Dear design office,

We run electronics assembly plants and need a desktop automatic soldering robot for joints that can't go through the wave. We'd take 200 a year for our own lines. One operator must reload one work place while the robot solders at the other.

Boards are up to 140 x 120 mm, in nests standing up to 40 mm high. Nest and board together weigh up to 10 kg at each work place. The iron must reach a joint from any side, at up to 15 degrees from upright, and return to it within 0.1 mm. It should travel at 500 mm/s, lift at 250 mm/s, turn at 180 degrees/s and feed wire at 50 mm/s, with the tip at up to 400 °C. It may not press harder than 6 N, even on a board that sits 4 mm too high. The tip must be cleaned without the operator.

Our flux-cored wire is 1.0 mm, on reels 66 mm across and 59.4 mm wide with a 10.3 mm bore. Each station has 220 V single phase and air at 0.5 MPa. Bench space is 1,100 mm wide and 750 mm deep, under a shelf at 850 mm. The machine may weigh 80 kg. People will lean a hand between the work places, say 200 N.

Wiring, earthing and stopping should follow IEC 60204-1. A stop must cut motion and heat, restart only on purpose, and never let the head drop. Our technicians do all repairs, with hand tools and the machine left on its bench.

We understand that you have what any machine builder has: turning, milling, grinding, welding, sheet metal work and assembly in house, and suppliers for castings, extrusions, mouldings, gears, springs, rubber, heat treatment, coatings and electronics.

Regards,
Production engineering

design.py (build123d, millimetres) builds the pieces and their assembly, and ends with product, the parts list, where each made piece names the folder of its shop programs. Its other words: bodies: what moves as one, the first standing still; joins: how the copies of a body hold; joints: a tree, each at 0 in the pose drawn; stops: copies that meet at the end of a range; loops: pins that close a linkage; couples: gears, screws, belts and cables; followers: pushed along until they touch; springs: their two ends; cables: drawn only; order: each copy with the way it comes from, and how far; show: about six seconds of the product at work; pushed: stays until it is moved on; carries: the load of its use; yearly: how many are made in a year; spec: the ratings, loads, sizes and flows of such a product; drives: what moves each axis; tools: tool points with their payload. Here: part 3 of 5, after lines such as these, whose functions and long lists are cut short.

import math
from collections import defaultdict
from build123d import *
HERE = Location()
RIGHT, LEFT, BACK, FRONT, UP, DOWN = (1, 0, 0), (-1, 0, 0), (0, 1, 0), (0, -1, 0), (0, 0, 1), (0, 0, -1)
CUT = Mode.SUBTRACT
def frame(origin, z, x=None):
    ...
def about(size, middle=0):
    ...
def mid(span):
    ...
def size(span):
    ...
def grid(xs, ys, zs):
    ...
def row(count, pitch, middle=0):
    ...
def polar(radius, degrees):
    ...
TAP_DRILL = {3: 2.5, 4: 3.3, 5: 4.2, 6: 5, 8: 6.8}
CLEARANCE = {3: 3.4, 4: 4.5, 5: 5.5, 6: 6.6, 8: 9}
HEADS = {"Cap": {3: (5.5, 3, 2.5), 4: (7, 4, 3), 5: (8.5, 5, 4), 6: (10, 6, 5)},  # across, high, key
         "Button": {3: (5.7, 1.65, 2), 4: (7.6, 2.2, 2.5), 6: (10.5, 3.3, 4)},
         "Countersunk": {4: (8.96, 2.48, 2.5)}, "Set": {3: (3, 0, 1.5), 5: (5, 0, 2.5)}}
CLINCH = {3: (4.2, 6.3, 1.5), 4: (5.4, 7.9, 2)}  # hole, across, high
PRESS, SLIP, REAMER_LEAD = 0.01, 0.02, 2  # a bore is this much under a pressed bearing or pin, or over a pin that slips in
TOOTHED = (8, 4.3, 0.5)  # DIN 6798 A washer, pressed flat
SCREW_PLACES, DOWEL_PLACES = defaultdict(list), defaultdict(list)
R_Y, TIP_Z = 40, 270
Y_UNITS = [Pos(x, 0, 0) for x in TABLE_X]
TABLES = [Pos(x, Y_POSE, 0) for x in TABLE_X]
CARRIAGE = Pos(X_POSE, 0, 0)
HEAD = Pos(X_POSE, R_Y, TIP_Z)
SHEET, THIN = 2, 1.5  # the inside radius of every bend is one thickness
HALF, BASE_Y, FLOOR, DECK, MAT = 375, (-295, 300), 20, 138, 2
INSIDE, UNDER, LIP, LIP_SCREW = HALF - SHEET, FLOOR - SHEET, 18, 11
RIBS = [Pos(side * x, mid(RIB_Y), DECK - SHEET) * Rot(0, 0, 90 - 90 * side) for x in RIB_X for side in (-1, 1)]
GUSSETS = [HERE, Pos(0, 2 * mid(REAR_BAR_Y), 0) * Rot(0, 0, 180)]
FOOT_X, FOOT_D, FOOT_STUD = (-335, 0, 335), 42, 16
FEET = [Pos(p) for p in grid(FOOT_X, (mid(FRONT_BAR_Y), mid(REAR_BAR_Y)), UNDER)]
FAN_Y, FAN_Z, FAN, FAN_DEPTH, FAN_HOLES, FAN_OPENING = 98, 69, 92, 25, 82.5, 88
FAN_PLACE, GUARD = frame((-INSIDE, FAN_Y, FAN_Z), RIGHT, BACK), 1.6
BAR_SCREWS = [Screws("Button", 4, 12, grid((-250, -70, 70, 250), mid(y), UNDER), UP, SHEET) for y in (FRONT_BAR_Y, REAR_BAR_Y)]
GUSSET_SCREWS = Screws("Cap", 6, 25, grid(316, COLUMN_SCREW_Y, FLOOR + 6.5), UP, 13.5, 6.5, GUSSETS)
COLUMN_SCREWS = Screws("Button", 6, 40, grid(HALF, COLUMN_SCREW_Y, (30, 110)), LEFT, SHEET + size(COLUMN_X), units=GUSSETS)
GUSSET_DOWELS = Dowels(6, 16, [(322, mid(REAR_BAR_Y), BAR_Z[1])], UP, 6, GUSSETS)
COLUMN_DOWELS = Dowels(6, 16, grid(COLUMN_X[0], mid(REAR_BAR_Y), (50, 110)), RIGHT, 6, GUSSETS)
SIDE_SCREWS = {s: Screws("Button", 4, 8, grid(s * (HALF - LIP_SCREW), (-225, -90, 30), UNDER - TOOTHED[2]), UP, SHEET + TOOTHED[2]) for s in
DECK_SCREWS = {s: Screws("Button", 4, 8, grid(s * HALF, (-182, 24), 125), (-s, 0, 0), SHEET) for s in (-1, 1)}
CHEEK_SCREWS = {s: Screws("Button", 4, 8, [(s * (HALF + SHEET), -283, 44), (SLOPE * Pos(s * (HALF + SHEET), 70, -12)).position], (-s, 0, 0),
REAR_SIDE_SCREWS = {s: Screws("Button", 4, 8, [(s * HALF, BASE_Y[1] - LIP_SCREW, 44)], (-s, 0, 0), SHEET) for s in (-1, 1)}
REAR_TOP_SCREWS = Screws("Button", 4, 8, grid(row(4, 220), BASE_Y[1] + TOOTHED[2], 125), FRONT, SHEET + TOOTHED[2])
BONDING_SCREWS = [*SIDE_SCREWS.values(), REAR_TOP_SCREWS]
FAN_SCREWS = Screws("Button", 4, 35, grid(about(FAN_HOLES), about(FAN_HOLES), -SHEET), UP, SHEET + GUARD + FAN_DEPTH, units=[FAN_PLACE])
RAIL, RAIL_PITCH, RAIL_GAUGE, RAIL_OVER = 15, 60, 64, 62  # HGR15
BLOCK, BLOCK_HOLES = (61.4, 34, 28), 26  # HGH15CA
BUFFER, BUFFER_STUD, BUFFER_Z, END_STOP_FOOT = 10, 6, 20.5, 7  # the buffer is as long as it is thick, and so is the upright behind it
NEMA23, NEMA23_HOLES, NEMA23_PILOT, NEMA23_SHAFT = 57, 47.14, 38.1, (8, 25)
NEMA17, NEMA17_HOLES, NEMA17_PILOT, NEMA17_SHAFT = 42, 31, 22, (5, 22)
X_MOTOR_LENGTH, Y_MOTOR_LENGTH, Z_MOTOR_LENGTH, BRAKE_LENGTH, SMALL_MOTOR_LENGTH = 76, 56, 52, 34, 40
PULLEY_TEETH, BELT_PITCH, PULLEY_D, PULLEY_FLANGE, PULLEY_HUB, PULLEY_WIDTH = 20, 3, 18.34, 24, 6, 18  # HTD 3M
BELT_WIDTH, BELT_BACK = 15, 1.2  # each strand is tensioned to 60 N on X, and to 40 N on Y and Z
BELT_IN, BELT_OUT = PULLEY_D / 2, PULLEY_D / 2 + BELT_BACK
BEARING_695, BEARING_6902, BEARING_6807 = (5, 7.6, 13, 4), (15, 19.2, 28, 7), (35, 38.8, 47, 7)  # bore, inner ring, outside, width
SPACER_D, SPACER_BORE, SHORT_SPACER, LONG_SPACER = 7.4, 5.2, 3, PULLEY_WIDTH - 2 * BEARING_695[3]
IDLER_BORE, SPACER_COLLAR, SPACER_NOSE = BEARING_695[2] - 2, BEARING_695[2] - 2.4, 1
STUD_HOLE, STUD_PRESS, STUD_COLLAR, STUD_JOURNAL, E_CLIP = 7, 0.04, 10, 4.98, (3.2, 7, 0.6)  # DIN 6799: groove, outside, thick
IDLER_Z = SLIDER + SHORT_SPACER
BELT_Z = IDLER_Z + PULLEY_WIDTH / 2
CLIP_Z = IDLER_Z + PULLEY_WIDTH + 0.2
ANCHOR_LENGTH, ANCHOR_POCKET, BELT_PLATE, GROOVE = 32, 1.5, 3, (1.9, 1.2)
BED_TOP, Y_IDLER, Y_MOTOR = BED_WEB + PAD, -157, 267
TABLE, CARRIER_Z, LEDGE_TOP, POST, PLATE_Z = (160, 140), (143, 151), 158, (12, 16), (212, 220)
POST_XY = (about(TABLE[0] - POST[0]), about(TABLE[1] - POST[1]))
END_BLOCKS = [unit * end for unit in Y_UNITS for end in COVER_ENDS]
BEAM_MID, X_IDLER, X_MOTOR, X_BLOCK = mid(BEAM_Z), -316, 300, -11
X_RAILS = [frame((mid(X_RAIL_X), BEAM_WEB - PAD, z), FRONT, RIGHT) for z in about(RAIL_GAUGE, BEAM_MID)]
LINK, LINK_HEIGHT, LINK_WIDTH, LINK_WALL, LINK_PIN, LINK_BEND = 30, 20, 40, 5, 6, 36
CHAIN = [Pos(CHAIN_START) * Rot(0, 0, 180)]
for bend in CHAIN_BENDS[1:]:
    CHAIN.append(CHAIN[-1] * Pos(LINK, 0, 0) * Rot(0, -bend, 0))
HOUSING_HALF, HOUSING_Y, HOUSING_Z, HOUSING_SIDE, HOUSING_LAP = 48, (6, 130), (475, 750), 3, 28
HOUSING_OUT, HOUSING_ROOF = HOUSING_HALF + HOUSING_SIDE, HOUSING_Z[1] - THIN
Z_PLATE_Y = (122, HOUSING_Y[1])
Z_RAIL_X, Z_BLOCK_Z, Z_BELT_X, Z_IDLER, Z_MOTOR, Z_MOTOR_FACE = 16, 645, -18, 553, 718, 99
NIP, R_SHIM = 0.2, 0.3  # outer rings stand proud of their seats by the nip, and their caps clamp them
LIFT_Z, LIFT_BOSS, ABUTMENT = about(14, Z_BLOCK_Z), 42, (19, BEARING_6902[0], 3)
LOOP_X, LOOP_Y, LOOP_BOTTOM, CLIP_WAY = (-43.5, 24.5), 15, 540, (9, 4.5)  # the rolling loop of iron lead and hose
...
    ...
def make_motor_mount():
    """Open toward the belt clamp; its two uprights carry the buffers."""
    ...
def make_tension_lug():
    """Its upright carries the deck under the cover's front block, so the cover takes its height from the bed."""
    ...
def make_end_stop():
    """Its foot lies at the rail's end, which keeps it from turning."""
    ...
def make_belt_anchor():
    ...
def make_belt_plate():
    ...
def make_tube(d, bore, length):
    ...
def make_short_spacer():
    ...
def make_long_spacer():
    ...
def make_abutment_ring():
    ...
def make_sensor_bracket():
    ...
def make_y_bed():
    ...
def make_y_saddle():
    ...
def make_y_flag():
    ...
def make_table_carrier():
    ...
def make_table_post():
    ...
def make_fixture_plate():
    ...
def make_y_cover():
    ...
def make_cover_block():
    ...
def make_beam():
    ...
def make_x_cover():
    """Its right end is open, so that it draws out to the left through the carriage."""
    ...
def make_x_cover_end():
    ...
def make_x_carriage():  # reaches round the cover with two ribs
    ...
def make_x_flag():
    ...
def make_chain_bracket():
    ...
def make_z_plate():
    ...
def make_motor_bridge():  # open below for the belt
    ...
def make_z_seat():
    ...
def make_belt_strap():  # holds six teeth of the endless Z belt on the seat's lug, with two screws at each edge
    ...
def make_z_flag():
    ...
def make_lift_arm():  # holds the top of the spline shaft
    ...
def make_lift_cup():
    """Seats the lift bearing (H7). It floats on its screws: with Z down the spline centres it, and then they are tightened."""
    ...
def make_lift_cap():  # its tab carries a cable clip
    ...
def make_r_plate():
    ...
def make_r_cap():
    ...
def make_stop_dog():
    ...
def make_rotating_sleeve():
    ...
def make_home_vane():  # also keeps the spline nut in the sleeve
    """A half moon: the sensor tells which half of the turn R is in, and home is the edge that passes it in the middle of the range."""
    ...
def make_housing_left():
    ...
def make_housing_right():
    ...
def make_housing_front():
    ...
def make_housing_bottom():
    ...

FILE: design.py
# ================================================================ Head
def make_shaft_hub(slit=True):
    with BuildPart() as part:
        prism(panel(about(HEAD_WIDTH), HUB_Y, 2), "z", HUB_Z)
        seat(Pos(0, 0, HUB_Z[1]), SHAFT_D, size(HUB_Z) - HUB_SHOULDER)
        disc(SHAFT_BORE + 2, HUB_Z, mode=CUT)
        HUB_KEY.tap(HEAD_WIDTH / 4)
        if slit:
            block(about(SLIT), (HUB_Y[0], 0), HUB_Z, CUT)
        HUB_SCREW.clear()
        HUB_SCREW.tap(HEAD_WIDTH / 2)
        HANGER_SCREWS.clear()
    return part.part


def make_hanger():
    with BuildPart() as part:
        block(about(HEAD_WIDTH), HANGER_Y, HANGER_Z)
        HANGER_SCREWS.tap()
        ARC_SCREWS.clear()
    return part.part


def make_arc_plate():
    """Its slots are centred on the point of the tip, which stays put while the iron is leant."""
    with BuildPart() as part:
        prism(arc_slot(ARC_RADIUS, ARC_SWEEP, ARC_WIDTH), "y", ARC_Y)
        for radius in ARC_SLOTS:
            prism(arc_slot(radius, ARC_SLOT_SWEEP, ARC_SLOT_WIDTH), "y", ARC_Y, CUT)
        prism(rounds(ARC_HOLE, *(polar(ARC_HOLE_RADIUS, 90 + a) for a in ARC_HOLE_ANGLES)), "y", ARC_Y, CUT)
        ARC_SCREWS.tap(size(ARC_Y))
    return part.part


def make_iron_holder():
    t = size(HANGER_Y)
    with BuildPart() as part:
        block(about(HEAD_WIDTH), HANGER_Y, HOLDER_Z)
        block(about(HEAD_WIDTH), (HOLDER_LIP[0], HANGER_Y[0]), (HOLDER_LIP[1], HOLDER_Z[1]))
        TILT_SCREWS.tap(t)
        STOP_SCREWS.tap(t)
        MINI_RAIL_SCREWS.tap(t, MINI_RAIL_PLACE)
    return part.part


def make_iron_stop():
    with BuildPart() as part:
        block(about(HEAD_WIDTH), STOP_Y, (HOLDER_Z[0], CLAMP_Z[0]))
        STOP_SCREWS.clear()
    return part.part


def make_iron_clamp():
    with BuildPart() as part:
        block(about(CLAMP_WIDTH), CLAMP_Y, CLAMP_Z)
        disc(BARREL_D, CLAMP_Z, mode=CUT)
        disc(CUSHION_SPRING["outer"] + 0.6, (SPRING_SEAT[2], CLAMP_Z[1]), SPRING_SEAT[:2], CUT)
        MINI_BLOCK_SCREWS.clear(MINI_BLOCK_PLACE)
        CAP_SCREWS.tap()
        ARM_SCREWS.tap()
    return part.part


def make_iron_cap():
    with BuildPart() as part:
        prism(panel(about(CLAMP_WIDTH), CAP_Y, 2), "z", CLAMP_Z)
        disc(BARREL_D, CLAMP_Z, mode=CUT)
        CAP_SCREWS.clear()
    return part.part


def make_iron_barrel():
    (low, high), (d, start, end) = BARREL_Z, BARREL_THREAD
    with BuildPart() as part:
        turned((BARREL_BORE, low), (BARREL_NOSE, low), (BARREL_NOSE, start), (d, start + 0.7), (d, end), (BARREL_NOSE, end), (BARREL_NOSE, BARREL_SHOULDER),
               (BARREL_D, BARREL_SHOULDER), (BARREL_D, high), (BARREL_BORE, high))
        holes([Pos(0, 0, high)], *SOCKET_THREAD)
    return part.part


def spanner_flat(side, mode=CUT):
    block((side * SPANNER_FLATS / 2, side * TIP_SLEEVE_D / 2), about(TIP_SLEEVE_D), SPANNER_Z, mode)


def make_tip_sleeve():
    low, high = TIP_SLEEVE_Z
    with BuildPart() as part:
        turned((TIP_D + 0.2, low), (TIP_SLEEVE_D - 3, low), (TIP_SLEEVE_D, low + 3), (TIP_SLEEVE_D, high), (TIP_D + 0.2, high))
        disc(TIP_SLEEVE_BORE, (TIP_SHOULDER, high), mode=CUT)
        holes([Pos(0, 0, high)], BARREL_THREAD[0], TIP_SLEEVE_THREAD)
        for side in (-1, 1):
            spanner_flat(side)
    return part.part


def make_nozzle_arm():
    with BuildPart() as part:
        block(ARM_X, ARM_Y, ARM_Z)
        ARM_SCREWS.clear()
        ROD_HOLDER_SCREW.clear()
    return part.part


def make_rod_holder():
    with BuildPart() as part:
        prism(panel(ROD_HOLDER_X, ROD_HOLDER_Y, 2), "z", ROD_HOLDER_Z)
        disc(ROD_D + 0.1, ROD_HOLDER_Z, ROD_AT, CUT)
        ROD_HOLDER_SCREW.tap()
        ROD_SCREWS.tap(ROD_AT[1] - ROD_HOLDER_Y[0] - 1)
    return part.part


def make_nozzle_rod():
    with BuildPart() as part:
        disc(ROD_D, (0, size(ROD_Z)))
        chamfer(part.edges().filter_by(GeomType.CIRCLE), 0.5)
    return part.part


def make_swivel():
    with BuildPart() as part:
        prism(panel(ROD_HOLDER_X, ROD_HOLDER_Y, 2), "z", SWIVEL_Z)
        disc(ROD_D + 0.1, SWIVEL_Z, ROD_AT, CUT)
        SWIVEL_SCREW.tap(ROD_HOLDER_Y[1] - ROD_AT[1] - 1)
        PIVOT_SCREW.tap(size(ROD_HOLDER_Y), NOZZLE_PIVOT)
    return part.part


def make_nozzle_clamp():
    length, thick, height = NOZZLE_CLAMP
    with BuildPart() as part:
        prism(panel(about(length), about(height), 3), "y", about(thick))
        PIVOT_SCREW.clear()
        for place in NOZZLE_SEATS:
            holes([place * Pos(0, 0, length)], NOZZLE_D + 0.1, 2 * length)
            NOZZLE_SCREWS.tap(NOZZLE_SCREWS.spots[0][0], place)
    return part.part


# ================================================================ Wire feeder
def make_feeder_body():
    front = FEEDER_Y[0]
    with BuildPart() as part:
        block(FEEDER_X, FEEDER_Y, FEEDER_Z)
        prism(panel((front + FEEDER_FACE, FEEDER_Y[1] + 20), (FEEDER_Z[0] - 20, FEEDER_ROOF), 8.5), "x", (FEEDER_X[0] + FEEDER_WALL, FEEDER_X[1]), CUT)
        holes([FEED_MOTOR_PLACE * Pos(0, 0, FEEDER_FACE)], NEMA17_PILOT + 0.2, FEEDER_FACE)
        SMALL_MOTOR_SCREWS.clear(FEED_MOTOR_PLACE)
        GUIDE_SCREWS.tap(FEEDER_FACE, GUIDES[0])
        GUIDE_SCREWS.tap(at=GUIDES[1])
        tapped([frame((PINCH_X, front, LEVER_PIVOT), FRONT)], 5, 11)
        LEVER_STOP.tap()
        WIRE_SENSOR_SCREWS.tap(at=WIRE_SENSOR_PLACE)
        OUTLET_SCREWS.tap(FEEDER_FACE)
        FEEDER_SCREWS.tap()
    return part.part


def make_feeder_plate():
    with BuildPart() as part:
        prism(panel(FEED_PLATE_Y, FEED_PLATE_Z, 2), "x", FEED_PLATE_X)
        prism(rounds(14, (mid(FEED_PLATE_Y), FEED_Z)), "x", FEED_PLATE_X, CUT)  # for the motor's lead
        FEEDER_SCREWS.clear()
    return part.part


def make_feeder_spacer():
    return make_tube(FEED_SPACER_D, CLEARANCE[4], FEED_SPACER)


def make_feed_wheel():
    with BuildPart() as part:
        disc(FEED_D, (0, FEED_LENGTH))
        chamfer(part.edges().filter_by(GeomType.CIRCLE), 0.5)
        disc(NEMA17_SHAFT[0], (0, FEED_LENGTH), mode=CUT)
        FEED_WHEEL_SCREW.tap(FEED_D / 2 - 1)
    return part.part


def make_pinch_wheel():
    (low, high), (a, b), (_, _, bore, width) = about(PINCH_WIDTH), about(PINCH_GROOVE[0]), BEARING_695
    floor = PINCH_D - 2 * PINCH_GROOVE[1]
    with BuildPart() as part:
        turned((bore - 2, low), (PINCH_D, low), (PINCH_D, a), (floor, a), (floor, b), (PINCH_D, b), (PINCH_D, high), (bore - 2, high))
        seat(frame((0, 0, low), DOWN), bore - PRESS, width / 2 - low)
    return part.part


def make_pinch_lever():
    with BuildPart() as part:
        prism(slots([(PINCH_X, mid(LEVER_Z))], size(LEVER_Z), LEVER_WIDTH, 90), "y", LEVER_Y)
        prism(rounds(6, (PINCH_X, LEVER_PIVOT)), "y", LEVER_Y, CUT)
        PINCH_AXLE.tap(size(LEVER_Y), PINCH_PLACE)
        holes([PINCH_SPRING_PLACE], CLEARANCE[4], LEVER_WIDTH)  # swings clear of the pressure screw
    return part.part


def make_wire_guide():
    a, b = about(GUIDE_GROOVE, FEEDER_Y[0] - WIRE_Y)
    with BuildPart() as part:
        turned((0, 0), (GUIDE_D, 0), (GUIDE_D, a), (FEED_D, a), (FEED_D, b), (GUIDE_D, b), (GUIDE_D, GUIDE_LENGTH - 1), (GUIDE_D - 2, GUIDE_LENGTH), (0, GUIDE_LENGTH))
        GUIDE_SCREWS.clear()
    return part.part


def make_wire_outlet():
    with BuildPart() as part:
        block(OUTLET_X, OUTLET_Y, OUTLET_Z)
        disc(1.6, OUTLET_Z, (WIRE_X, WIRE_Y), CUT)
        tapped([frame((WIRE_X, WIRE_Y, OUTLET_Z[0]), DOWN)], 5, 8)
        OUTLET_SCREWS.clear()
        PRESSURE_SCREW.tap(at=PINCH_SPRING_PLACE)
    return part.part


def make_spool_spindle():
    d, height = SPINDLE_FOOT
    with BuildPart() as part:
        turned((0, 0), (d, 0), (d, height), (SPINDLE_D, height), (SPINDLE_D, SPINDLE_LENGTH - 1), (SPINDLE_D - 2, SPINDLE_LENGTH), (0, SPINDLE_LENGTH))
        SPINDLE_SCREW.tap()
    return part.part


# ================================================================ Control box and tip cleaner
def make_control_box():
    left, right, front, rear = BOX_X[0], BOX_X[1] - THIN, BOX_Y[0] + THIN, BOX_Y[1]
    (low, high), relief = BOX_Z, 2.5 * THIN
    with BuildPart() as part:
        prism(bent(THIN, (right - 1, high), (left, high), (left, low), (right - 1, low)), "y", (front + relief, rear - relief))
        prism(bent(THIN, (right, rear - BOX_TAB), (right, rear), (left, rear), (left, front)), "z", (low + relief, high - relief))
        # Tabs for the cover's screws
        prism(bent(THIN, (front + BOX_TAB, high), (front, high), (front, high - BOX_TAB)), "x", (left + 8, right - 4))
        prism(bent(THIN, (front, low + BOX_TAB), (front, low), (front + BOX_TAB, low)), "x", (left + 8, right - 4))
        holes(BOX_GROMMETS, GROMMET_HOLE, THIN)
        BOX_SCREWS.clear()
        HEATER_SUPPLY_SCREWS.clear(HEATER_SUPPLY_PLACE)
        BOX_TERMINAL_SCREWS.clinch(THIN, BOX_TERMINALS)
        BOX_FRONT_SCREWS.clinch(THIN)
        BOX_SIDE_SCREWS.clinch(THIN)
        earth_hole("Control box")
        break_edges(part, LEFT, BACK, UP, DOWN)
    return part.part


def make_control_cover(broken=True):
    with BuildPart() as part:
        prism(bent(THIN, (BOX_X[0], BOX_Y[0]), (BOX_X[1], BOX_Y[0]), (BOX_X[1], BOX_Y[1])), "z", BOX_Z)
        cutout(DISPLAY_PLACE, DISPLAY_CUTOUT, THIN)
        holes(KEYS, KEY_THREAD + 0.2, THIN)
        BOX_FRONT_SCREWS.clear()
        BOX_SIDE_SCREWS.clear()
        earth_hole("Control cover")
        if broken:
            break_edges(part, LEFT, BACK, UP, DOWN)
    return part.part


def make_cleaner_bracket():
    with BuildPart() as part:
        block(CLEANER_ARM_X, CLEANER_Y, CLEANER_Z)
        block((-INSIDE, CLEANER_ARM_X[0]), (CLEANER_Y[1] - CLEANER_FOOT, CLEANER_Y[1]), CLEANER_Z)
        prism(slots([(y, z + CLEANER_LIFT / 2) for _, y, z in TRAY_SCREWS.spots], CLEANER_LIFT, CLEARANCE[4], 90), "x", CLEANER_ARM_X, CUT)
        CLEANER_SCREWS.clear()
    return part.part


def make_cleaner_box():
    with BuildPart() as part:
        prism(trough(THIN, TRAY_X, *TRAY_Z), "y", about(size(TRAY_Y) - 5 * THIN, mid(TRAY_Y)))
        prism(trough(THIN, TRAY_Y, *TRAY_Z), "x", about(size(TRAY_X) - 5 * THIN, mid(TRAY_X)))
        # The walls widen above the bends, to close the corners
        walls = (TRAY_Z[0] + 3 * THIN, TRAY_Z[1])
        for y in (TRAY_Y[0], TRAY_Y[1] - THIN):
            block(TRAY_X, (y, y + THIN), walls)
        for x in (TRAY_X[0], TRAY_X[1] - THIN):
            block((x, x + THIN), about(size(TRAY_Y) - 2 * THIN - 1, mid(TRAY_Y)), walls)
        block(TRAY_X, (TRAY_Y[1] - THIN, TRAY_Y[1]), (TRAY_Z[1] - SHEET, TRAY_Z[1]), CUT)  # clears the lid's bend
        TRAY_SCREWS.clinch(THIN)
        LID_SCREWS.clinch(THIN)
    return part.part


def make_cleaner_lid():
    top, rear = TRAY_Z[1] + THIN, TRAY_Y[1] + THIN
    with BuildPart() as part:
        prism(bent(THIN, (rear, top - 16), (rear, top), (TRAY_Y[0], top)), "x", (TRAY_X[0] + 0.5, TRAY_X[1]))
        holes([Pos(SHIELD_AT)], SHIELD_BORE - 1, THIN)
        block((SHIELD_AT[0], TRAY_X[1]), about(LID_SLOT, R_Y), (TRAY_Z[1], top), CUT)
        SHIELD_SCREWS.clear(Pos(SHIELD_AT))
        LID_SCREWS.clear()
    return part.part


def make_cleaner_shield():
    with BuildPart() as part:
        disc(SHIELD_D, (0, SHIELD_HEIGHT))
        disc(SHIELD_BORE, (0, SHIELD_HEIGHT), mode=CUT)
        block((0, SHIELD_D), about(SHIELD_GAP, JET_AIM.Y), (0, SHIELD_HEIGHT), CUT)
        holes([JET_PLACE * Pos(0, 0, JET_Z[1])], NOZZLE_D + 0.1, size(JET_Z))
        JET_SCREW.tap(6)
        holes(JET_SCREW.places(0), TAP_DRILL[3], 2 * SHIELD_HEIGHT)
        SHIELD_SCREWS.tap()
    return part.part


def make_io_board():
    with BuildPart() as part:
        block(about(BOARD[0]), about(BOARD[1]), (0, BOARD[2]))
        holes(BOARD_SCREWS.places(0), 3.2, BOARD[2])
    return part.part


# ================================================================ Bought pieces
def make_screw(kind):
    head, _, name = kind.split()[:3]
    d, length = map(int, name[1:].split("x"))
    across, high, key = HEADS[head][d]
    crown = {"Cap": [(d, 0), (across, 0), (across, 0.9 * high), (0.9 * across, high)],
             "Button": [(d, 0), (across, 0), (across, 0.15 * high), (0.9 * across, 0.4 * high), (0.7 * across, 0.72 * high), (0.46 * across, high)],
             "Countersunk": [(d, -high), (across, 0)], "Set": [(d, 0)]}[head]
    top = crown[-1][1]
    with BuildPart() as part:
        turned((0, -length), (0.77 * d, -length), (d, 0.12 * d - length), *crown, (0, top))
        prism(hexagon(key), "z", (top - 0.45 * d, top), CUT)
    return part.part


def make_nut(d, across, high):
    with BuildPart() as part:
        prism(hexagon(across), "z", (0, high))
        disc(d, (0, high), mode=CUT)
    return part.part


def make_round(*profile):
    with BuildPart() as part:
        turned(*profile)
    return part.part


def make_foot():
    return make_round((0, -UNDER), (FOOT_D - 8, -UNDER), (FOOT_D - 4, 2 - UNDER), (FOOT_D, 0), (8, 0), (8, FOOT_STUD), (0, FOOT_STUD))


def make_buffer():
    return make_round((0, -BUFFER_STUD), (4, -BUFFER_STUD), (4, 0), (BUFFER, 0), (BUFFER, BUFFER), (0, BUFFER))


def make_e_clip():
    groove, outside, t = E_CLIP
    with BuildPart() as part:
        disc(outside, (0, t))
        disc(groove, (0, t), mode=CUT)
        prism(outline((0, 1.35), (1.2, 1.35), (4, 1.5), (4, -1.5), (1.2, -1.35), (0, -1.35)), "z", (0, t), CUT)
    return part.part


def make_clinch_nut(d):
    hole, across, high = CLINCH[d]
    return make_round((d, -0.9), (hole, -0.9), (hole, 0), (across, 0), (across, high), (d, high))


def make_grommet(hole, t):
    return make_round((hole - 4, 2), (hole + 4, 2), (hole + 6, 0), (hole, 0), (hole, -t), (hole + 1.6, -t), (hole - 1, -t - 2), (hole - 4, -t - 2))


def make_cable_grommet(hole, t, ways):
    """A split grommet that grips each cable in a way of its own: (diameter, x, y)."""
    with BuildPart() as part:
        turned((0, 2), (hole + 3, 2), (hole + 5, 0), (hole, 0), (hole, -t), (hole + 1.6, -t), (hole - 1, -10), (0, -10))
        for d, x, y in ways:
            disc(d, (-10, 2), (x, y), CUT)
    return part.part


def make_membrane_grommet():
    t = HOUSING_SIDE
    with BuildPart() as part:
        turned((0, 0.5), (MEMBRANE_HOLE - 4, 0.5), (MEMBRANE_HOLE - 2, 2), (MEMBRANE_D - 2, 2), (MEMBRANE_D, 0), (MEMBRANE_HOLE, 0), (MEMBRANE_HOLE, -t),
               (MEMBRANE_HOLE + 1.4, -t), (MEMBRANE_HOLE - 1, -t - 0.8), (MEMBRANE_HOLE - 4, -t - 0.8), (MEMBRANE_HOLE - 4, -1), (0, -1))
        disc(10, (-t, t), MEMBRANE_WAY, CUT)
    return part.part


def make_inner_ring(bearing):
    return make_tube(bearing[1], bearing[0], bearing[3])


def make_outer_ring(bearing):
    _, inner, d, width = bearing
    return make_round((inner + 0.04, 0), (d - 0.6, 0), (d, 0.3), (d, width - 0.3), (d - 0.6, width), (inner + 0.04, width))


def rail_section(width, height, play=0):
    w, waist = width / 2 + play, 0.13 * width
    half = [(w, 0), (w, 0.45 * height), (w - waist, 0.58 * height), (w - waist, 0.68 * height), (w, 0.81 * height), (w, height + play)]
    return outline(*half, *((-u, v) for u, v in reversed(half)))


def make_rail(length, screws, width=RAIL, height=RAIL):
    with BuildPart() as part:
        prism(rail_section(width, height), "x", about(length))
        screws.clear()
    return part.part


def make_rail_block(sizes, rail, gap, screws, depth):
    length, width, height = sizes
    with BuildPart() as part:
        block(about(0.64 * length), about(width), (gap, height))
        block(about(length), about(width - 1), (gap, height - 0.6))  # end caps with wipers
        prism(rail_section(*rail, 0.02), "x", about(length), CUT)
        screws.tap(depth)
    return part.part


def make_large_motor(length, brake=0):
    notch = (NEMA23 - 9.5) / 2
    with BuildPart() as part:
        prism(panel(about(NEMA23), about(NEMA23), 4), "z", (-length, 0))
        for x, y, _ in grid((-1, 1), (-1, 1), 0):
            prism(panel(about(19.5, x * (notch + 5)), about(19.5, y * (notch + 5)), 4), "z", (-length, -5), CUT)
        if brake:
            disc(NEMA23 - 3, (-length - brake, -length))
        disc(NEMA23_PILOT, (0, 1.6))
        disc(22, (0, 1.6), mode=CUT)
        disc(NEMA23_SHAFT[0] + 0.04, (4 - length, 0), mode=CUT)
        MOTOR_SCREWS[0].clear()
    return part.part


def make_small_motor():
    with BuildPart() as part:
        block(about(NEMA17), about(NEMA17), (-SMALL_MOTOR_LENGTH, 0))
        chamfer(part.edges().filter_by(Axis.Z), 4)
        disc(NEMA17_PILOT, (0, 2))
        disc(NEMA17_SHAFT[0] + 0.04, (4 - SMALL_MOTOR_LENGTH, 2), mode=CUT)
        SMALL_MOTOR_SCREWS.tap(4.5)
    return part.part


def make_rotor(shaft, motor_length):
    d, length = shaft
    with BuildPart() as part:
        turned((0, 4 - motor_length), (d, 4 - motor_length), (d, length - 0.4), (d - 0.8, length), (0, length))
        block((d / 2 - 0.5, d), about(d), (2, length), CUT)
    return part.part


def toothed(d, teeth, z, flange, groove):
    """A pulley's toothed drum between two flanges of 1 mm."""
    drum = (z[0] + 1, z[1] - 1)
    disc(d, drum)
    prism(rounds(groove, *(polar(d / 2 - groove / 8, 360 * (k + 0.5) / teeth) for k in range(teeth))), "z", drum, CUT)
    disc(flange, (z[0], drum[0]))
    disc(flange, (drum[1], z[1]))


def make_drive_pulley():
    with BuildPart() as part:
        toothed(PULLEY_D, PULLEY_TEETH, (PULLEY_HUB, PULLEY_HUB + PULLEY_WIDTH), PULLEY_FLANGE, GROOVE[0])
        disc(18, (0, PULLEY_HUB))
        disc(NEMA23_SHAFT[0], (0, PULLEY_HUB + PULLEY_WIDTH), mode=CUT)
        for screws in PULLEY_SCREWS:
            screws.tap(6)
    return part.part


def make_idler_pulley():
    with BuildPart() as part:
        toothed(PULLEY_D, PULLEY_TEETH, (0, PULLEY_WIDTH), PULLEY_FLANGE, GROOVE[0])
        disc(IDLER_BORE, (0, PULLEY_WIDTH), mode=CUT)
        holes([frame((0, 0, PULLEY_WIDTH), UP), frame((0, 0, 0), DOWN)], BEARING_695[2] - PRESS, BEARING_695[3])
    return part.part


def make_r_motor_pulley():
    with BuildPart() as part:
        toothed(R_PULLEY_D[0], R_TEETH[0], (7, 16), 16, 1.2)
        disc(16, (0, 7))
        disc(NEMA17_SHAFT[0], (0, 16), mode=CUT)
        SMALL_PULLEY_SCREW.tap(6.5)
    return part.part


def make_r_pulley():
    top = R_BEARINGS_Z[0]
    with BuildPart() as part:
        toothed(R_PULLEY_D[1], R_TEETH[1], (R_PULLEY_Z, R_PULLEY_Z + 9), 55, 1.2)
        disc(SLEEVE_COLLAR, (R_PULLEY_Z + 9, top))
        disc(BEARING_6807[0], (R_PULLEY_Z, top), mode=CUT)
        holes(R_PULLEY_SCREW.places(-4), 3, 9)
    return part.part


def make_ring_nut():
    d, height = RING_NUT
    with BuildPart() as part:
        disc(d, (0, height))
        disc(BEARING_6807[0], (0, height), mode=CUT)
        with PolarLocations(d / 2, 4):
            Box(4, 5, 2 * height, mode=CUT)
    return part.part


def make_belt(centres):
    z = about(BELT_WIDTH, BELT_Z)
    with BuildPart() as part:
        prism(slots([(centres / 2, 0)], centres, 2 * BELT_OUT), "z", z)
        prism(slots([(centres / 2, 0)], centres, 2 * BELT_IN), "z", z, CUT)
    return part.part


def make_r_belt():
    centres, (width, back) = math.dist(R_MOTOR[:2], (0, R_Y)), R_BELT
    angle = math.degrees(math.acos(size(R_PULLEY_D) / 2 / centres))
    with BuildPart() as part:
        with BuildSketch(Plane.XY.offset(R_PULLEY_Z + 1.5)):
            for extra, mode in ((back, Mode.ADD), (0, CUT)):
                small, large = (d / 2 + extra for d in R_PULLEY_D)
                (u, v), (p, q) = polar(large, angle), polar(small, angle)
                with BuildLine():
                    ThreePointArc((u, v), (-large, 0), (u, -v))
                    Line((u, -v), (centres + p, -q))
                    ThreePointArc((centres + p, -q), (centres + small, 0), (centres + p, q))
                    Line((centres + p, q), (u, v))
                make_face(mode=mode)
        extrude(amount=width)
    return part.part


def spline_section(play=0):
    with BuildSketch() as sketch:
        Circle(SHAFT_D / 2 + play)
        with PolarLocations(SHAFT_D / 2 + 0.4, 2):
            Circle(1.5 - play, mode=CUT)
    return sketch.sketch


def make_spline_shaft():
    (low, high), shoulder = SHAFT_Z, LIFT_Z[1] - BEARING_6902[3] - ABUTMENT[2]
    with BuildPart() as part:
        prism(spline_section(), "z", (low, shoulder))
        disc(BEARING_6902[0], (shoulder, high))
        turned((0, low), (SHAFT_BORE + 2, low), (SHAFT_BORE, low + 2), (SHAFT_BORE, high - 2), (SHAFT_BORE + 2, high), (0, high), mode=CUT)
        turned((SHAFT_D - 1, low), (SHAFT_D + 1, low), (SHAFT_D + 1, low + 1), mode=CUT)
    return part.part


def make_spline_nut():
    (length, width, depth), face = KEYWAY, -SPLINE_NUT_D / 2
    with BuildPart() as part:
        disc(SPLINE_NUT_D, SPLINE_NUT_Z)
        prism(spline_section(0.02), "z", SPLINE_NUT_Z, CUT)
        prism(slots([(0, KEY_PLACE.position.Z - 6)], length - width, width, 90), "y", (face, face + depth), CUT)
    return part.part


def make_key_screw():  # ISO 4028
    with BuildPart() as part:
        turned((0, -KEY_LENGTH), (3.46, -KEY_LENGTH), (3.46, -5.5), (5, -5.5), (5, 0), (0, 0))
        prism(hexagon(2.5), "z", (-2, 0), CUT)
    return part.part


def make_shaft_nut():
    with BuildPart() as part:
        disc(BEARING_6902[1] - 0.2, (0, 2.5))
        prism(hexagon(21), "z", (2.5, 7))
        disc(BEARING_6902[0], (0, 7), mode=CUT)
    return part.part


def make_home_sensor():
    with BuildPart() as part:
        prism(slots([(0, 0)], 19, 7, 90), "z", (0, 3))
        block((-18, 3.2), about(13), (0, 6))
        block(about(6.4), about(13), (6, 16))
        block(about(6.4), about(5), (6, 16), CUT)
        SENSOR_SCREWS.clear()
    return part.part


def make_chain_link(end=False):
    z, out = about(LINK_HEIGHT), LINK_WIDTH / 2
    inner, joint = out - LINK_WALL, out - LINK_WALL / 2
    with BuildPart() as part:
        for s in (-1, 1):
            prism(rounds(LINK_HEIGHT, (0, 0)), "y", (s * inner, s * (joint - 0.1)))
            block((0, LINK / 2), (s * inner, s * (joint - 0.1)), z)
            prism(rounds(LINK_PIN, (0, 0)), "y", (s * inner, s * (out - 0.6)))
            block(about(4, LINK / 2), (s * inner, s * out), z)
            block((LINK / 2, LINK), (s * (joint + 0.1), s * out), z)
            prism(rounds(LINK_HEIGHT, (LINK, 0)), "y", (s * (joint + 0.1), s * out))
        prism(rounds(LINK_PIN + 0.2, (LINK, 0)), "y", about(LINK_WIDTH), CUT)
        block((6, 20), about(2 * inner), (z[0], z[0] + 2))
        if end:
            CHAIN_SCREWS.clear()
        else:
            block((9, 20), about(2 * inner), (z[1] - 2, z[1]))
    return part.part

def make_tip():
    """Swaged tight on the heater, whose element and thermocouple lie wholly inside it."""
    return make_round((0, 0), (TIP_POINT, 0), (TIP_D, TIP_CONE), (TIP_D, TIP_SHOULDER), (TIP_BODY, TIP_SHOULDER), (TIP_BODY, BARREL_Z[0]), (HEATER_D, BARREL_Z[0]),
                      (HEATER_D, HEATER_Z[0]), (0, HEATER_Z[0]))


def make_heater():
    low, high = HEATER_Z
    return make_round((0, low), (HEATER_D, low), (HEATER_D, high - 1), (HEATER_D - 2, high), (0, high))


def make_iron_socket():
    top, d = BARREL_Z[1], SOCKET_THREAD[0]
    return make_round((0, top), (HEATER_D, top), (HEATER_D, top - 8), (d, top - 8), (d, top), (PLUG_D, top), (PLUG_D, SOCKET_TOP),
                      (PLUG_THREAD, SOCKET_TOP), (PLUG_THREAD, SOCKET_TOP - 6), (0, SOCKET_TOP - 6))


def make_iron_plug():
    return make_round((0, SOCKET_TOP - 5), (PLUG_THREAD, SOCKET_TOP - 5), (PLUG_THREAD, SOCKET_TOP), (PLUG_D, SOCKET_TOP), (PLUG_D, SOCKET_TOP + 6),
                      (9, SOCKET_TOP + 8), (7, PLUG_TOP), (0, PLUG_TOP))


def make_nozzle(reach):
    return make_round((1.3, -reach), (1.9, -reach), (1.9, -16), (NOZZLE_D, -14), (NOZZLE_D, 8), (6, 8), (6, 16), (1.3, 16))


def make_wire_sensor():
    with BuildPart() as part:
        prism(panel(about(12), (-7, 42), 2), "z", (0, 3))
        prism(panel(about(12), about(14), 2), "z", (3, 7))
        disc(3, (0, 7), mode=CUT)
        WIRE_SENSOR_SCREWS.clear()
    return part.part


def make_tube_socket():
    return make_round((1.6, -6), (5, -6), (5, 0), (7, 0), (7, 7), (6, 7), (6, 9), (1.6, 9))


def make_thumb_screw():
    with BuildPart() as part:
        turned((0, -PRESSURE_SCREW.length), (3, -PRESSURE_SCREW.length), (3, 0), (12, 0), (12, 5), (10, 6), (0, 6))
        prism(rounds(1.2, *(polar(6.2, angle) for angle in range(10, 360, 20))), "z", (0, 6), CUT)
    return part.part


def make_shoulder_screw():  # ISO 7379
    with BuildPart() as part:
        turned((0, -9.5), (5, -9.5), (5, 0), (5.96, 0), (5.96, 8), (10, 8), (10, 12.5), (0, 12.5))
        prism(hexagon(3), "z", (10, 12.5), CUT)
    return part.part


def make_spool():
    (a, b), bore = SPOOL_Z, SPINDLE_D + 0.3
    return make_round((bore, a), (SPOOL_D, a), (SPOOL_D, a + 3), (SPOOL_CORE, a + 3), (SPOOL_CORE, b - 3), (SPOOL_D, b - 3), (SPOOL_D, b), (SPOOL_D - 4, b),
                      (SPOOL_D - 5, b - 1), (COIL_D + 1, b - 1), (COIL_D, b), (bore, b))


def make_spool_collar():  # DIN 705
    with BuildPart() as part:
        disc(2 * SPINDLE_D, (0, 10))
        disc(SPINDLE_D + 0.04, (0, 10), mode=CUT)
        COLLAR_SCREW.tap(6)
    return part.part


def make_cable_clip():
    with BuildPart() as part:
        block((-4, 15), about(8), (0, 9))
        prism(slots([CLIP_WAY], 4.3, 4.6), "y", about(8), CUT)
        CLIP_SCREW.tap(7)
    return part.part


def make_air_jet():
    d, length = JET_ELBOW
    with BuildPart() as part:
        disc(NOZZLE_D, JET_Z)
        block(about(d), about(d), about(d, JET_PORT))
        prism(rounds(d - 0.5, (0, JET_PORT)), "y", (-length, 0))
        disc(1.5, (JET_Z[0], JET_PORT), mode=CUT)
        prism(rounds(2.5, (0, JET_PORT)), "y", (-length, 1.5), CUT)
    return part.part


def make_steel_wool():
    with BuildPart() as part:
        prism(panel(about(size(TRAY_X) - 10), about(size(TRAY_Y) - 10), 4), "z", (0, 12))
    return part.part


def make_fan():
    z = (GUARD, GUARD + FAN_DEPTH)
    with BuildPart() as part:
        prism(panel(about(FAN), about(FAN), 5), "z", z)
        disc(FAN_OPENING, z, mode=CUT)
        block(about(FAN), about(5), (z[1] - 3, z[1]))
        block(about(5), about(FAN), (z[1] - 3, z[1]))
        disc(34, (z[1] - 3, z[1]))
        disc(12, (z[0] + 6, z[1]))
        FAN_SCREWS.clear()
    return part.part


def make_fan_impeller():
    with BuildPart() as part:
        disc(34, (GUARD + 2, GUARD + FAN_DEPTH - 3.2))
        with Locations(*(Rot(0, 0, 360 * k / 7) * Pos(28, 0, GUARD + 11.5) * Rot(40, 0, 0) for k in range(7))):
            Box(27, 22, 1.2)
        disc(12.06, (GUARD + 5.9, GUARD + FAN_DEPTH), mode=CUT)
    return part.part


def make_fan_guard():
    with BuildPart() as part:
        with BuildSketch():
            for radius in range(42, 6, -7):
                Circle(radius + GUARD / 2)
                Circle(radius - GUARD / 2, mode=CUT)
            for angle in (45, -45):
                Rectangle(FAN_HOLES * math.sqrt(2), GUARD, rotation=angle)
            with GridLocations(FAN_HOLES, FAN_HOLES, 2, 2):
                Circle(4.2)
        extrude(amount=GUARD)
        FAN_SCREWS.clear()
    return part.part


def make_button(d, *crown, depth):
    """A panel button: its crown, its threaded neck and the contact block behind."""
    return make_round((0, -depth), (d - 2, -depth), (d - 2, -12), (d, -12), (d, 0), *crown, (0, crown[-1][1]))


def make_start_button():
    return make_button(BUTTON_THREAD, (29, 0), (29, 9), (27, 11), (24, 11), (24, 13), (20, 14), depth=40)


def make_stop_button():
    return make_button(BUTTON_THREAD, (29, 0), (29, 9), (20, 9), (20, 13), (38, 13), (38, 22), (33, 27), (18, 29), depth=42)


def make_key():
    return make_button(KEY_THREAD, (17, 0), (17, 2), (15, 4), (11, 4), (11, 7), (9, 8), depth=20)


def snap_in(cut, depth, bezel, t):
    """The case of a unit that snaps into a panel of thickness t."""
    w, h = cut[0] - 0.3, cut[1] - 0.3
    block(about(w), about(h), (-depth, 0))
    prism(panel(about(bezel[0]), about(bezel[1]), 1), "z", (0, bezel[2]))
    for s in (-1, 1):
        prism(outline((s * h / 2, -t), (s * (h / 2 + 0.6), -t), (s * h / 2, -t - 5)), "x", about(w / 2))
        block(about(w), (s * (h / 2 - 1), s * (h / 2 - 2)), (-t - 10, 0), CUT)


def make_rocker_switch():
    with BuildPart() as part:
        snap_in(ROCKER_CUTOUT, 19, (25, 32, 2), SHEET)
        prism(outline((-12, 2), (12, 2), (12, 8), (0, 5), (-12, 4)), "x", about(18))
    return part.part


def make_usb_socket():
    with BuildPart() as part:
        snap_in(USB_CUTOUT, 18, (15, 14, 1), SHEET)
        block(about(8.5), about(7.2), (-8, 1), CUT)
        block(about(5), about(3), (-8, 0))
    return part.part


def make_pendant_socket():
    with BuildPart() as part:
        block(about(31), about(12.5), (-SHEET - 8, -SHEET))
        prism(outline((-7, -4, 2), (7, -4, 2), (8.6, 4, 2), (-8.6, 4, 2)), "z", (-SHEET, 4))
        holes(grid(row(5, 2.77), 1.42, 4) + grid(row(4, 2.77), -1.42, 4), 1.1, 5)
        PENDANT_SCREWS.tap(8)
    return part.part


def make_mains_inlet():  # IEC 60320 C14
    with BuildPart() as part:
        snap_in(INLET_CUTOUT, 24, (31, 35, 3), SHEET)
        prism(outline((-12, -4), (12, -4), (12, 7), (7, 12), (-7, 12), (-12, 7)), "z", (-14, 3), CUT)
        for x, y in ((-7, 2), (0, 6), (7, 2)):
            block(about(2, x), about(4, y), (-14, 0))
        block(about(22), (-14, -7), (3, 4))  # fuse drawer
    return part.part


def make_temperature_controller():
    with BuildPart() as part:
        snap_in(DISPLAY_CUTOUT, 62, (48, 96, 3), THIN)
        block(about(36), (-8, 42), (2, 3), CUT)
        for x, y, _ in grid(about(20), (-22, -37), 0):
            prism(panel(about(14, x), about(9, y), 2), "z", (3, 4))
    return part.part


def make_air_filter():
    with BuildPart() as part:
        block(about(40), about(30), (0, 36))
        prism(rounds(30, (0, 18)), "y", (-68, -15))
        prism(rounds(26, (0, 18)), "y", (15, 40))
        disc(12, (-14, 0))
        prism(rounds(12, (0, 18)), "x", (-34, -20))
        FILTER_SCREWS.tap(8)
    return part.part


def make_earth_lug():
    with BuildPart() as part:
        disc(9, (0, EARTH_LUG))
        block((0, 16), about(4), (0, EARTH_LUG))
        block((9, 16), about(4), (EARTH_LUG, 4))
        disc(4.3, (0, EARTH_LUG), mode=CUT)
    return part.part


def make_supply(case, screws):
    length, width, height = case
    with BuildPart() as part:
        block(about(length), about(width), (0, height))
        prism(slots([(x, 0) for x in row(int(length / 16), 8)], width / 2, 3, 90), "z", (height - 1, height), CUT)
        screws.tap(SUPPLY_THREAD + 1)
    return part.part


def eared(case, screws):
    """A case with a screw ear at each end."""
    length, width, height = case
    block(about(length), about(width), (0, EAR[1]))
    block(about(length - 2 * EAR[0]), about(width), (EAR[1], height))
    screws.clear()


def make_driver():
    with BuildPart() as part:
        eared(DRIVER, DRIVER_SCREWS)
        for x in row(12, 8):
            block(about(5, x), (DRIVER[1] / 2 - 8, DRIVER[1] / 2), (EAR[1], DRIVER[2]), CUT)
    return part.part


def terminal_row(case):
    return row((case[0] - 2 * EAR[0]) // TERMINAL_PITCH - 1, TERMINAL_PITCH)


def make_terminal_unit(case, screws):
    """A unit with a row of terminal screws along each edge."""
    _, width, height = case
    with BuildPart() as part:
        eared(case, screws)
        holes(grid(terminal_row(case), about(width - 8), height), 3.2, 2)
    return part.part


def make_terminal_strip(case, screws):
    """Two tiers; each way has a screw on either side."""
    (length, width, height), (back, high) = case, TIER
    with BuildPart() as part:
        eared(case, screws)
        for edge in about(width):
            block(about(length), about(2 * back, edge), (height - high, height), CUT)
        holes(grid(terminal_row(case), about(width - back), height - high) + grid(terminal_row(case), about(width - 3 * back), height), 3.2, 2)
    return part.part


def make_air_valve():
    length, width, height = VALVE
    with BuildPart() as part:
        eared(VALVE, VALVE_SCREWS)
        block((-2, 2), about(width), (height - 6, height), CUT)
    return part.part


def copies(piece, places):
    return [place * piece for place in places]


def screws(kind):
    return copies(make_screw(kind), SCREW_PLACES[kind])


def dowels(kind):
    d, length = map(int, kind.split()[1].split("x"))
    return copies(make_round((0, 0), (0.8 * d, 0), (d, 0.1 * d), (d, length - 0.1 * d), (0.8 * d, length), (0, length)), DOWEL_PLACES[kind])


def stacked(places, *heights):
    return [place * Pos(0, 0, z) for place in places for z in heights]


if __name__ == "__main__":
    pinch = CARRIAGE * PINCH_PLACE
    small_bearings = stacked(DRIVES, IDLER_Z, IDLER_Z + PULLEY_WIDTH - BEARING_695[3]) + stacked([pinch], SHORT_SPACER)
    r_bearings = stacked([R_AXIS], R_BEARINGS_Z[0], R_BEARINGS_Z[1] - BEARING_6807[3])
    lift_bearing = R_AXIS * Pos(0, 0, LIFT_Z[1] - BEARING_6902[3])
    washers = [PINCH_SPRING_PLACE * Pos(0, 0, PINCH_SPRING["fitted_length"]), *HEAD_TERMINAL_SCREWS.places(WASHER_M3[2], HEAD_TERMINALS)]
    coil = lambda spring: make_tube(spring["outer"], spring["outer"] - 2 * spring["wire"], spring["fitted_length"])
    assembly = Compound(children=[
        HERE * make_bottom_plate(),  # Bottom plate-1
        HERE * make_chassis_plate(),  # Chassis plate-1
        HERE * make_motor_supply_plate(),  # Motor supply plate-1
        HERE * make_logic_supply_plate(),  # Logic supply plate-1
        HERE * make_left_side(),  # Left side-1
        HERE * make_right_side(),  # Right side-1
        HERE * make_front_shell(),  # Front shell-1
        HERE * make_rear_panel(),  # Rear panel-1
        HERE * make_deck(),  # Deck-1
        *copies(make_deck_rib(), RIBS),  # Deck rib
        HERE * make_deck_hatch(),  # Deck hatch-1
        HERE * make_deck_mat(),  # Deck mat-1
        HERE * make_front_bar(),  # Front bar-1
        HERE * make_rear_bar(),  # Rear bar-1
        *copies(make_column_block(), GUSSETS),  # Column block
        HERE * make_left_column(),  # Left column-1
        HERE * make_right_column(),  # Right column-1
        *copies(make_foot(), FEET),  # Rubber foot
        *copies(make_y_bed(), Y_UNITS),  # Y bed
        *copies(make_y_saddle(), TABLES),  # Y saddle
        *copies(make_y_flag(), TABLES),  # Y flag
        *copies(make_table_carrier(), TABLES),  # Table carrier
        *copies(make_table_post(), [t * Pos(p) for t in TABLES for p in grid(*POST_XY, LEDGE_TOP)]),  # Table post
        *copies(make_fixture_plate(), TABLES),  # Fixture plate
        *copies(make_y_cover(), Y_UNITS),  # Y cover
        *copies(make_cover_block(), END_BLOCKS),  # Cover block
        HERE * make_beam(),  # Beam-1
        HERE * make_x_cover(),  # X cover-1
        HERE * make_x_cover_end(),  # X cover end-1
        CARRIAGE * make_x_carriage(),  # X carriage-1
        CARRIAGE * make_x_flag(),  # X flag-1
        CARRIAGE * make_chain_bracket(),  # Chain bracket-1
        *copies(make_chain_link(), CHAIN[1:-1]),  # Chain link
        *copies(make_chain_link(end=True), CHAIN_SCREWS.units),  # Chain end
        *copies(make_rail(X_RAIL_LENGTH, X_RAIL_SCREWS), X_RAILS),  # X rail
        *copies(make_rail(Y_RAIL_LENGTH, Y_RAIL_SCREWS), Y_RAIL_SCREWS.units),  # Y rail
        CARRIAGE * Z_RAIL * make_rail(Z_RAIL_LENGTH, Z_RAIL_SCREWS),  # Z rail-1
        *copies(make_rail_block(BLOCK, (RAIL, RAIL), 4.3, BLOCK_SCREWS, 5), BLOCKS),  # Rail block
        *copies(make_end_stop(), END_STOPS),  # End stop
        *copies(make_buffer(), BUFFERS),  # Buffer
        *copies(make_motor_mount(), MOUNTS),  # Motor mount
        CARRIAGE * Pos(Z_RAIL_X, 97.5, R_PLATE_Z[1]) * make_round((0, 0), (10, 0), (9, 4), (0, 4)),  # Z bumper-1
        MOTORS[0] * make_large_motor(X_MOTOR_LENGTH),  # X motor-1
        MOTORS[0] * make_rotor(NEMA23_SHAFT, X_MOTOR_LENGTH),  # X motor shaft-1
        *copies(make_large_motor(Y_MOTOR_LENGTH), MOTORS[1:3]),  # Y motor
        *copies(make_rotor(NEMA23_SHAFT, Y_MOTOR_LENGTH), MOTORS[1:3]),  # Y motor shaft
        MOTORS[3] * make_large_motor(Z_MOTOR_LENGTH, BRAKE_LENGTH),  # Z motor-1
        MOTORS[3] * make_rotor(NEMA23_SHAFT, Z_MOTOR_LENGTH),  # Z motor shaft-1
        *copies(make_small_motor(), SMALL_MOTORS),  # Small motor
        *copies(make_rotor(NEMA17_SHAFT, SMALL_MOTOR_LENGTH), SMALL_MOTORS),  # Small motor shaft
        *copies(make_drive_pulley(), PULLEYS),  # Drive pulley
        *copies(make_idler_pulley(), stacked(DRIVES, IDLER_Z)),  # Idler pulley
        *copies(make_inner_ring(BEARING_695), small_bearings),  # Bearing 695 inner
        *copies(make_outer_ring(BEARING_695), small_bearings),  # Bearing 695 outer
        *copies(make_short_spacer(), stacked([pinch], 0, SHORT_SPACER + BEARING_695[3])),  # Short spacer

        *copies(make_long_spacer(), stacked(DRIVES, IDLER_Z + BEARING_695[3])),  # Long spacer
        *copies(make_idler_stud(), DRIVES),  # Idler stud
        *copies(make_e_clip(), stacked(DRIVES, CLIP_Z)),  # E-clip
        *copies(make_idler_slider(), DRIVES[:3]),  # Idler slider
        *copies(make_tension_lug(), DRIVES[1:3]),  # Tension lug
        *copies(make_belt_anchor(), ANCHORS),  # Belt anchor
        *copies(make_belt_plate(), ANCHORS),  # Belt plate
        DRIVES[0] * make_belt(X_MOTOR - X_IDLER),  # X belt-1
        *copies(make_belt(Y_MOTOR - Y_IDLER), DRIVES[1:3]),  # Y belt
        DRIVES[3] * make_belt(Z_MOTOR - Z_IDLER),  # Z belt-1
        *copies(make_home_sensor(), SENSORS),  # Home sensor
        *copies(make_sensor_bracket(), SENSORS[:5]),  # Sensor bracket
        CARRIAGE * make_z_plate(),  # Z plate-1
        CARRIAGE * make_motor_bridge(),  # Motor bridge-1
        CARRIAGE * make_z_seat(),  # Z seat-1
        CARRIAGE * make_belt_strap(),  # Belt strap-1
        CARRIAGE * make_z_flag(),  # Z flag-1
        CARRIAGE * make_lift_arm(),  # Lift arm-1
        R_AXIS * make_lift_cup(),  # Lift cup-1
        CARRIAGE * make_lift_cap(),  # Lift cap-1
        lift_bearing * make_inner_ring(BEARING_6902),  # Bearing 6902 inner-1
        lift_bearing * make_outer_ring(BEARING_6902),  # Bearing 6902 outer-1
        lift_bearing * Pos(0, 0, -ABUTMENT[2]) * make_abutment_ring(),  # Abutment ring-1
        CARRIAGE * make_r_plate(),  # R plate-1
        CARRIAGE * make_r_cap(),  # R cap-1
        *copies(make_inner_ring(BEARING_6807), r_bearings),  # Bearing 6807 inner
        *copies(make_outer_ring(BEARING_6807), r_bearings),  # Bearing 6807 outer
        R_AXIS * make_rotating_sleeve(),  # Rotating sleeve-1
        R_AXIS * Pos(0, 0, R_BEARINGS_Z[0] + BEARING_6807[3]) * make_tube(BEARING_6807[2] - 0.1, 40, R_SHIM),  # Bearing shim-1
        R_AXIS * Pos(0, 0, SLEEVE_Z[0]) * make_ring_nut(),  # Ring nut-1
        CARRIAGE * DOG_PIVOT * Rot(0, 0, -DOG_SWING) * make_stop_dog(),  # Stop dog-1
        R_AXIS * make_home_vane(),  # Home vane-1
        R_AXIS * make_r_pulley(),  # R pulley-1
        SMALL_PULLEY_PLACE * make_r_motor_pulley(),  # R motor pulley-1
        R_AXIS * frame((0, 0, 0), UP, (R_MOTOR[0], R_MOTOR[1] - R_Y, 0)) * make_r_belt(),  # R belt-1
        R_AXIS * make_spline_nut(),  # Spline nut-1
        R_AXIS * KEY_PLACE * make_key_screw(),  # Key screw-1
        R_AXIS * make_spline_shaft(),  # Spline shaft-1
        R_AXIS * Pos(0, 0, LIFT_Z[1]) * make_shaft_nut(),  # Shaft nut-1
        CARRIAGE * make_housing_left(),  # Housing left-1
        CARRIAGE * make_housing_right(),  # Housing right-1
        CARRIAGE * make_housing_front(),  # Housing front-1
        CARRIAGE * make_housing_bottom(),  # Housing bottom-1
        CARRIAGE * frame((-HOUSING_OUT, *MEMBRANE), LEFT, FRONT) * make_membrane_grommet(),  # Membrane grommet-1
        CARRIAGE * frame((LOOM_HOLE[0], HOUSING_Y[1], LOOM_HOLE[1]), BACK, RIGHT) * make_cable_grommet(LOOM_HOLE_D, size(Z_PLATE_Y), LOOM_WAYS),  # Loom grommet-1
        *copies(make_cable_clip(), CLIP_SCREW.units + LIFT_CLIP_SCREW.units),  # Cable clip
        HEAD * make_shaft_hub(),  # Shaft hub-1
        HEAD * make_hanger(),  # Hanger-1
        HEAD * make_arc_plate(),  # Arc plate-1
        HEAD * make_iron_holder(),  # Iron holder-1
        HEAD * make_iron_stop(),  # Iron stop-1
        HEAD * MINI_RAIL_PLACE * make_rail(MINI_RAIL[0], MINI_RAIL_SCREWS, *MINI_RAIL[1:]),  # Iron rail-1
        HEAD * MINI_BLOCK_PLACE * make_rail_block(MINI_BLOCK, MINI_RAIL[1:], 3, MINI_BLOCK_SCREWS, 4),  # Iron rail block-1
        HEAD * Pos(SPRING_SEAT) * coil(CUSHION_SPRING),  # Cushion spring-1
        HEAD * make_iron_clamp(),  # Iron clamp-1
        HEAD * make_iron_cap(),  # Iron cap-1
        HEAD * make_iron_barrel(),  # Iron barrel-1
        HEAD * make_heater(),  # Heater-1
        HEAD * make_iron_socket(),  # Iron socket-1
        HEAD * make_iron_plug(),  # Iron plug-1
        HEAD * make_tip(),  # Tip-1
        HEAD * make_tip_sleeve(),  # Tip sleeve-1
        HEAD * make_nozzle_arm(),  # Nozzle arm-1
        HEAD * make_rod_holder(),  # Rod holder-1
        HEAD * Pos(*ROD_AT, ROD_Z[0]) * make_nozzle_rod(),  # Nozzle rod-1
        HEAD * make_swivel(),  # Swivel-1
        HEAD * NOZZLE_PIVOT * make_nozzle_clamp(),  # Nozzle clamp-1
        NOZZLES[0] * make_nozzle(NOZZLE_REACH[0]),  # Wire nozzle-1
        NOZZLES[1] * make_nozzle(NOZZLE_REACH[1]),  # Air nozzle-1
        CARRIAGE * make_feeder_body(),  # Feeder body-1
        CARRIAGE * make_feeder_plate(),  # Feeder plate-1
        *copies(make_feeder_spacer(), FEEDER_SCREWS.places(HOUSING_SIDE + FEED_SPACER, CARRIAGE)),  # Feeder spacer
        FEED_WHEEL_PLACE * make_feed_wheel(),  # Feed wheel-1
        pinch * Pos(0, 0, LEVER_Y[0] - WIRE_Y) * Rot(180, 0, 0) * make_pinch_wheel(),  # Pinch wheel-1
        CARRIAGE * make_pinch_lever(),  # Pinch lever-1
        *copies(make_shoulder_screw(), [CARRIAGE * frame((PINCH_X, FEEDER_Y[0], LEVER_PIVOT), FRONT), CARRIAGE * DOG_PIVOT]),  # Shoulder screw
        CARRIAGE * PINCH_SPRING_PLACE * coil(PINCH_SPRING),  # Pinch spring-1
        *copies(make_tube(*WASHER_M3), [CARRIAGE * place for place in washers]),  # Washer M3
        *copies(make_wire_guide(), GUIDE_SCREWS.units),  # Wire guide
        *copies(make_thumb_screw(), SCREW_PLACES["Thumb screw M3x30"]),  # Thumb screw M3x30
        CARRIAGE * make_wire_outlet(),  # Wire outlet-1
        CARRIAGE * frame((WIRE_X, WIRE_Y, OUTLET_Z[0]), DOWN) * make_tube_socket(),  # Tube socket-1
        CARRIAGE * WIRE_SENSOR_PLACE * make_wire_sensor(),  # Wire sensor-1
        CARRIAGE * SPINDLE_PLACE * make_spool_spindle(),  # Spool spindle-1
        CARRIAGE * SPINDLE_PLACE * make_spool(),  # Spool-1
        CARRIAGE * SPINDLE_PLACE * Pos(0, 0, SPOOL_Z[0] + 3) * make_tube(COIL_D, SPOOL_CORE, size(SPOOL_Z) - 6),  # Solder coil-1
        COLLAR_PLACE * make_spool_collar(),  # Spool collar-1
        HERE * make_control_box(),  # Control box-1
        HERE * make_control_cover(),  # Control cover-1
        DISPLAY_PLACE * make_temperature_controller(),  # Temperature controller-1
        *copies(make_key(), KEYS),  # Push button
        *copies(make_nut(KEY_THREAD, 16, 2), stacked(KEYS, -THIN - 2)),  # Panel nut M12
        BOX_GROMMETS[0] * make_cable_grommet(GROMMET_HOLE, THIN, [(d, x, -y) for d, x, y in TRUNK_WAYS]),  # Box grommet-1
        BOX_GROMMETS[1] * make_cable_grommet(GROMMET_HOLE, THIN, X_WAYS),  # X lead grommet-1
        BOX_GROMMETS[2] * make_cable_grommet(GROMMET_HOLE, THIN, HEAD_WAYS),  # Head lead grommet-1
        HEATER_SUPPLY_PLACE * make_supply(HEATER_SUPPLY, HEATER_SUPPLY_SCREWS),  # Heater supply-1
        HERE * make_cleaner_bracket(),  # Cleaner bracket-1
        HERE * make_cleaner_box(),  # Cleaner box-1
        HERE * make_cleaner_lid(),  # Cleaner lid-1
        Pos(SHIELD_AT) * make_cleaner_shield(),  # Cleaner shield-1
        Pos(SHIELD_AT) * JET_PLACE * make_air_jet(),  # Air jet-1
        Pos(mid(TRAY_X), mid(TRAY_Y), TRAY_Z[0] + THIN) * make_steel_wool(),  # Steel wool-1
        *copies(make_clinch_nut(3), NUT_PLACES[3]),  # Clinch nut M3
        *copies(make_clinch_nut(4), NUT_PLACES[4]),  # Clinch nut M4
        FAN_PLACE * make_fan_guard(),  # Fan guard-1
        FAN_PLACE * make_fan(),  # Fan-1
        FAN_PLACE * make_fan_impeller(),  # Fan impeller-1
        *copies(make_nut(4, 7, 3.2), FAN_SCREWS.places(FAN_SCREWS.grip + 3.2, FAN_PLACE) + stacked(LUG_TOPS, TOOTHED[2])),  # Nut M4
        *copies(make_tube(*TOOTHED), LUG_TOPS + [place for group in BONDING_SCREWS for place in group.places(TOOTHED[2])]),  # Toothed washer
        START_PLACE * make_start_button(),  # Start button-1
        STOP_PLACE * Pos(0, 0, 1) * make_stop_button(),  # Emergency stop button-1
        STOP_PLACE * make_tube(60, BUTTON_THREAD + 0.3, 1),  # Stop plate-1
        *copies(make_nut(BUTTON_THREAD, 26, 4), stacked([START_PLACE, STOP_PLACE], -SHEET - 4)),  # Panel nut M22
        ROCKER_PLACE * make_rocker_switch(),  # Mains switch-1
        USB_PLACE * make_usb_socket(),  # USB socket-1
        PENDANT_PLACE * make_pendant_socket(),  # Pendant socket-1
        INLET_PLACE * make_mains_inlet(),  # Mains inlet-1
        *copies(make_earth_lug(), sum(LUGS.values(), [])),  # Earth lug
        FILTER_PLACE * make_air_filter(),  # Air filter-1
        SIDE_GROMMET * make_cable_grommet(GROMMET_HOLE, SHEET, TRUNK_WAYS),  # Trunk grommet-1
        Pos(*HOSE_HOLE, DECK) * make_grommet(HOSE_HOLE_D, SHEET),  # Hose grommet-1
        MOTOR_SUPPLY_PLACE * make_supply(MOTOR_SUPPLY, MOTOR_SUPPLY_SCREWS),  # Motor supply-1
        LOGIC_SUPPLY_PLACE * make_supply(LOGIC_SUPPLY, LOGIC_SUPPLY_SCREWS),  # Logic supply-1
        *copies(make_driver(), DRIVERS),  # Stepper driver
        CONTROLLER_PLACE * make_terminal_unit(CONTROLLER, CONTROLLER_SCREWS),  # Motion controller-1
        RELAY_PLACE * make_terminal_unit(RELAY, RELAY_SCREWS),  # Power relay-1
        BASE_TERMINALS * make_terminal_strip(LONG_TERMINALS, TERMINAL_SCREWS),  # Long terminal strip-1
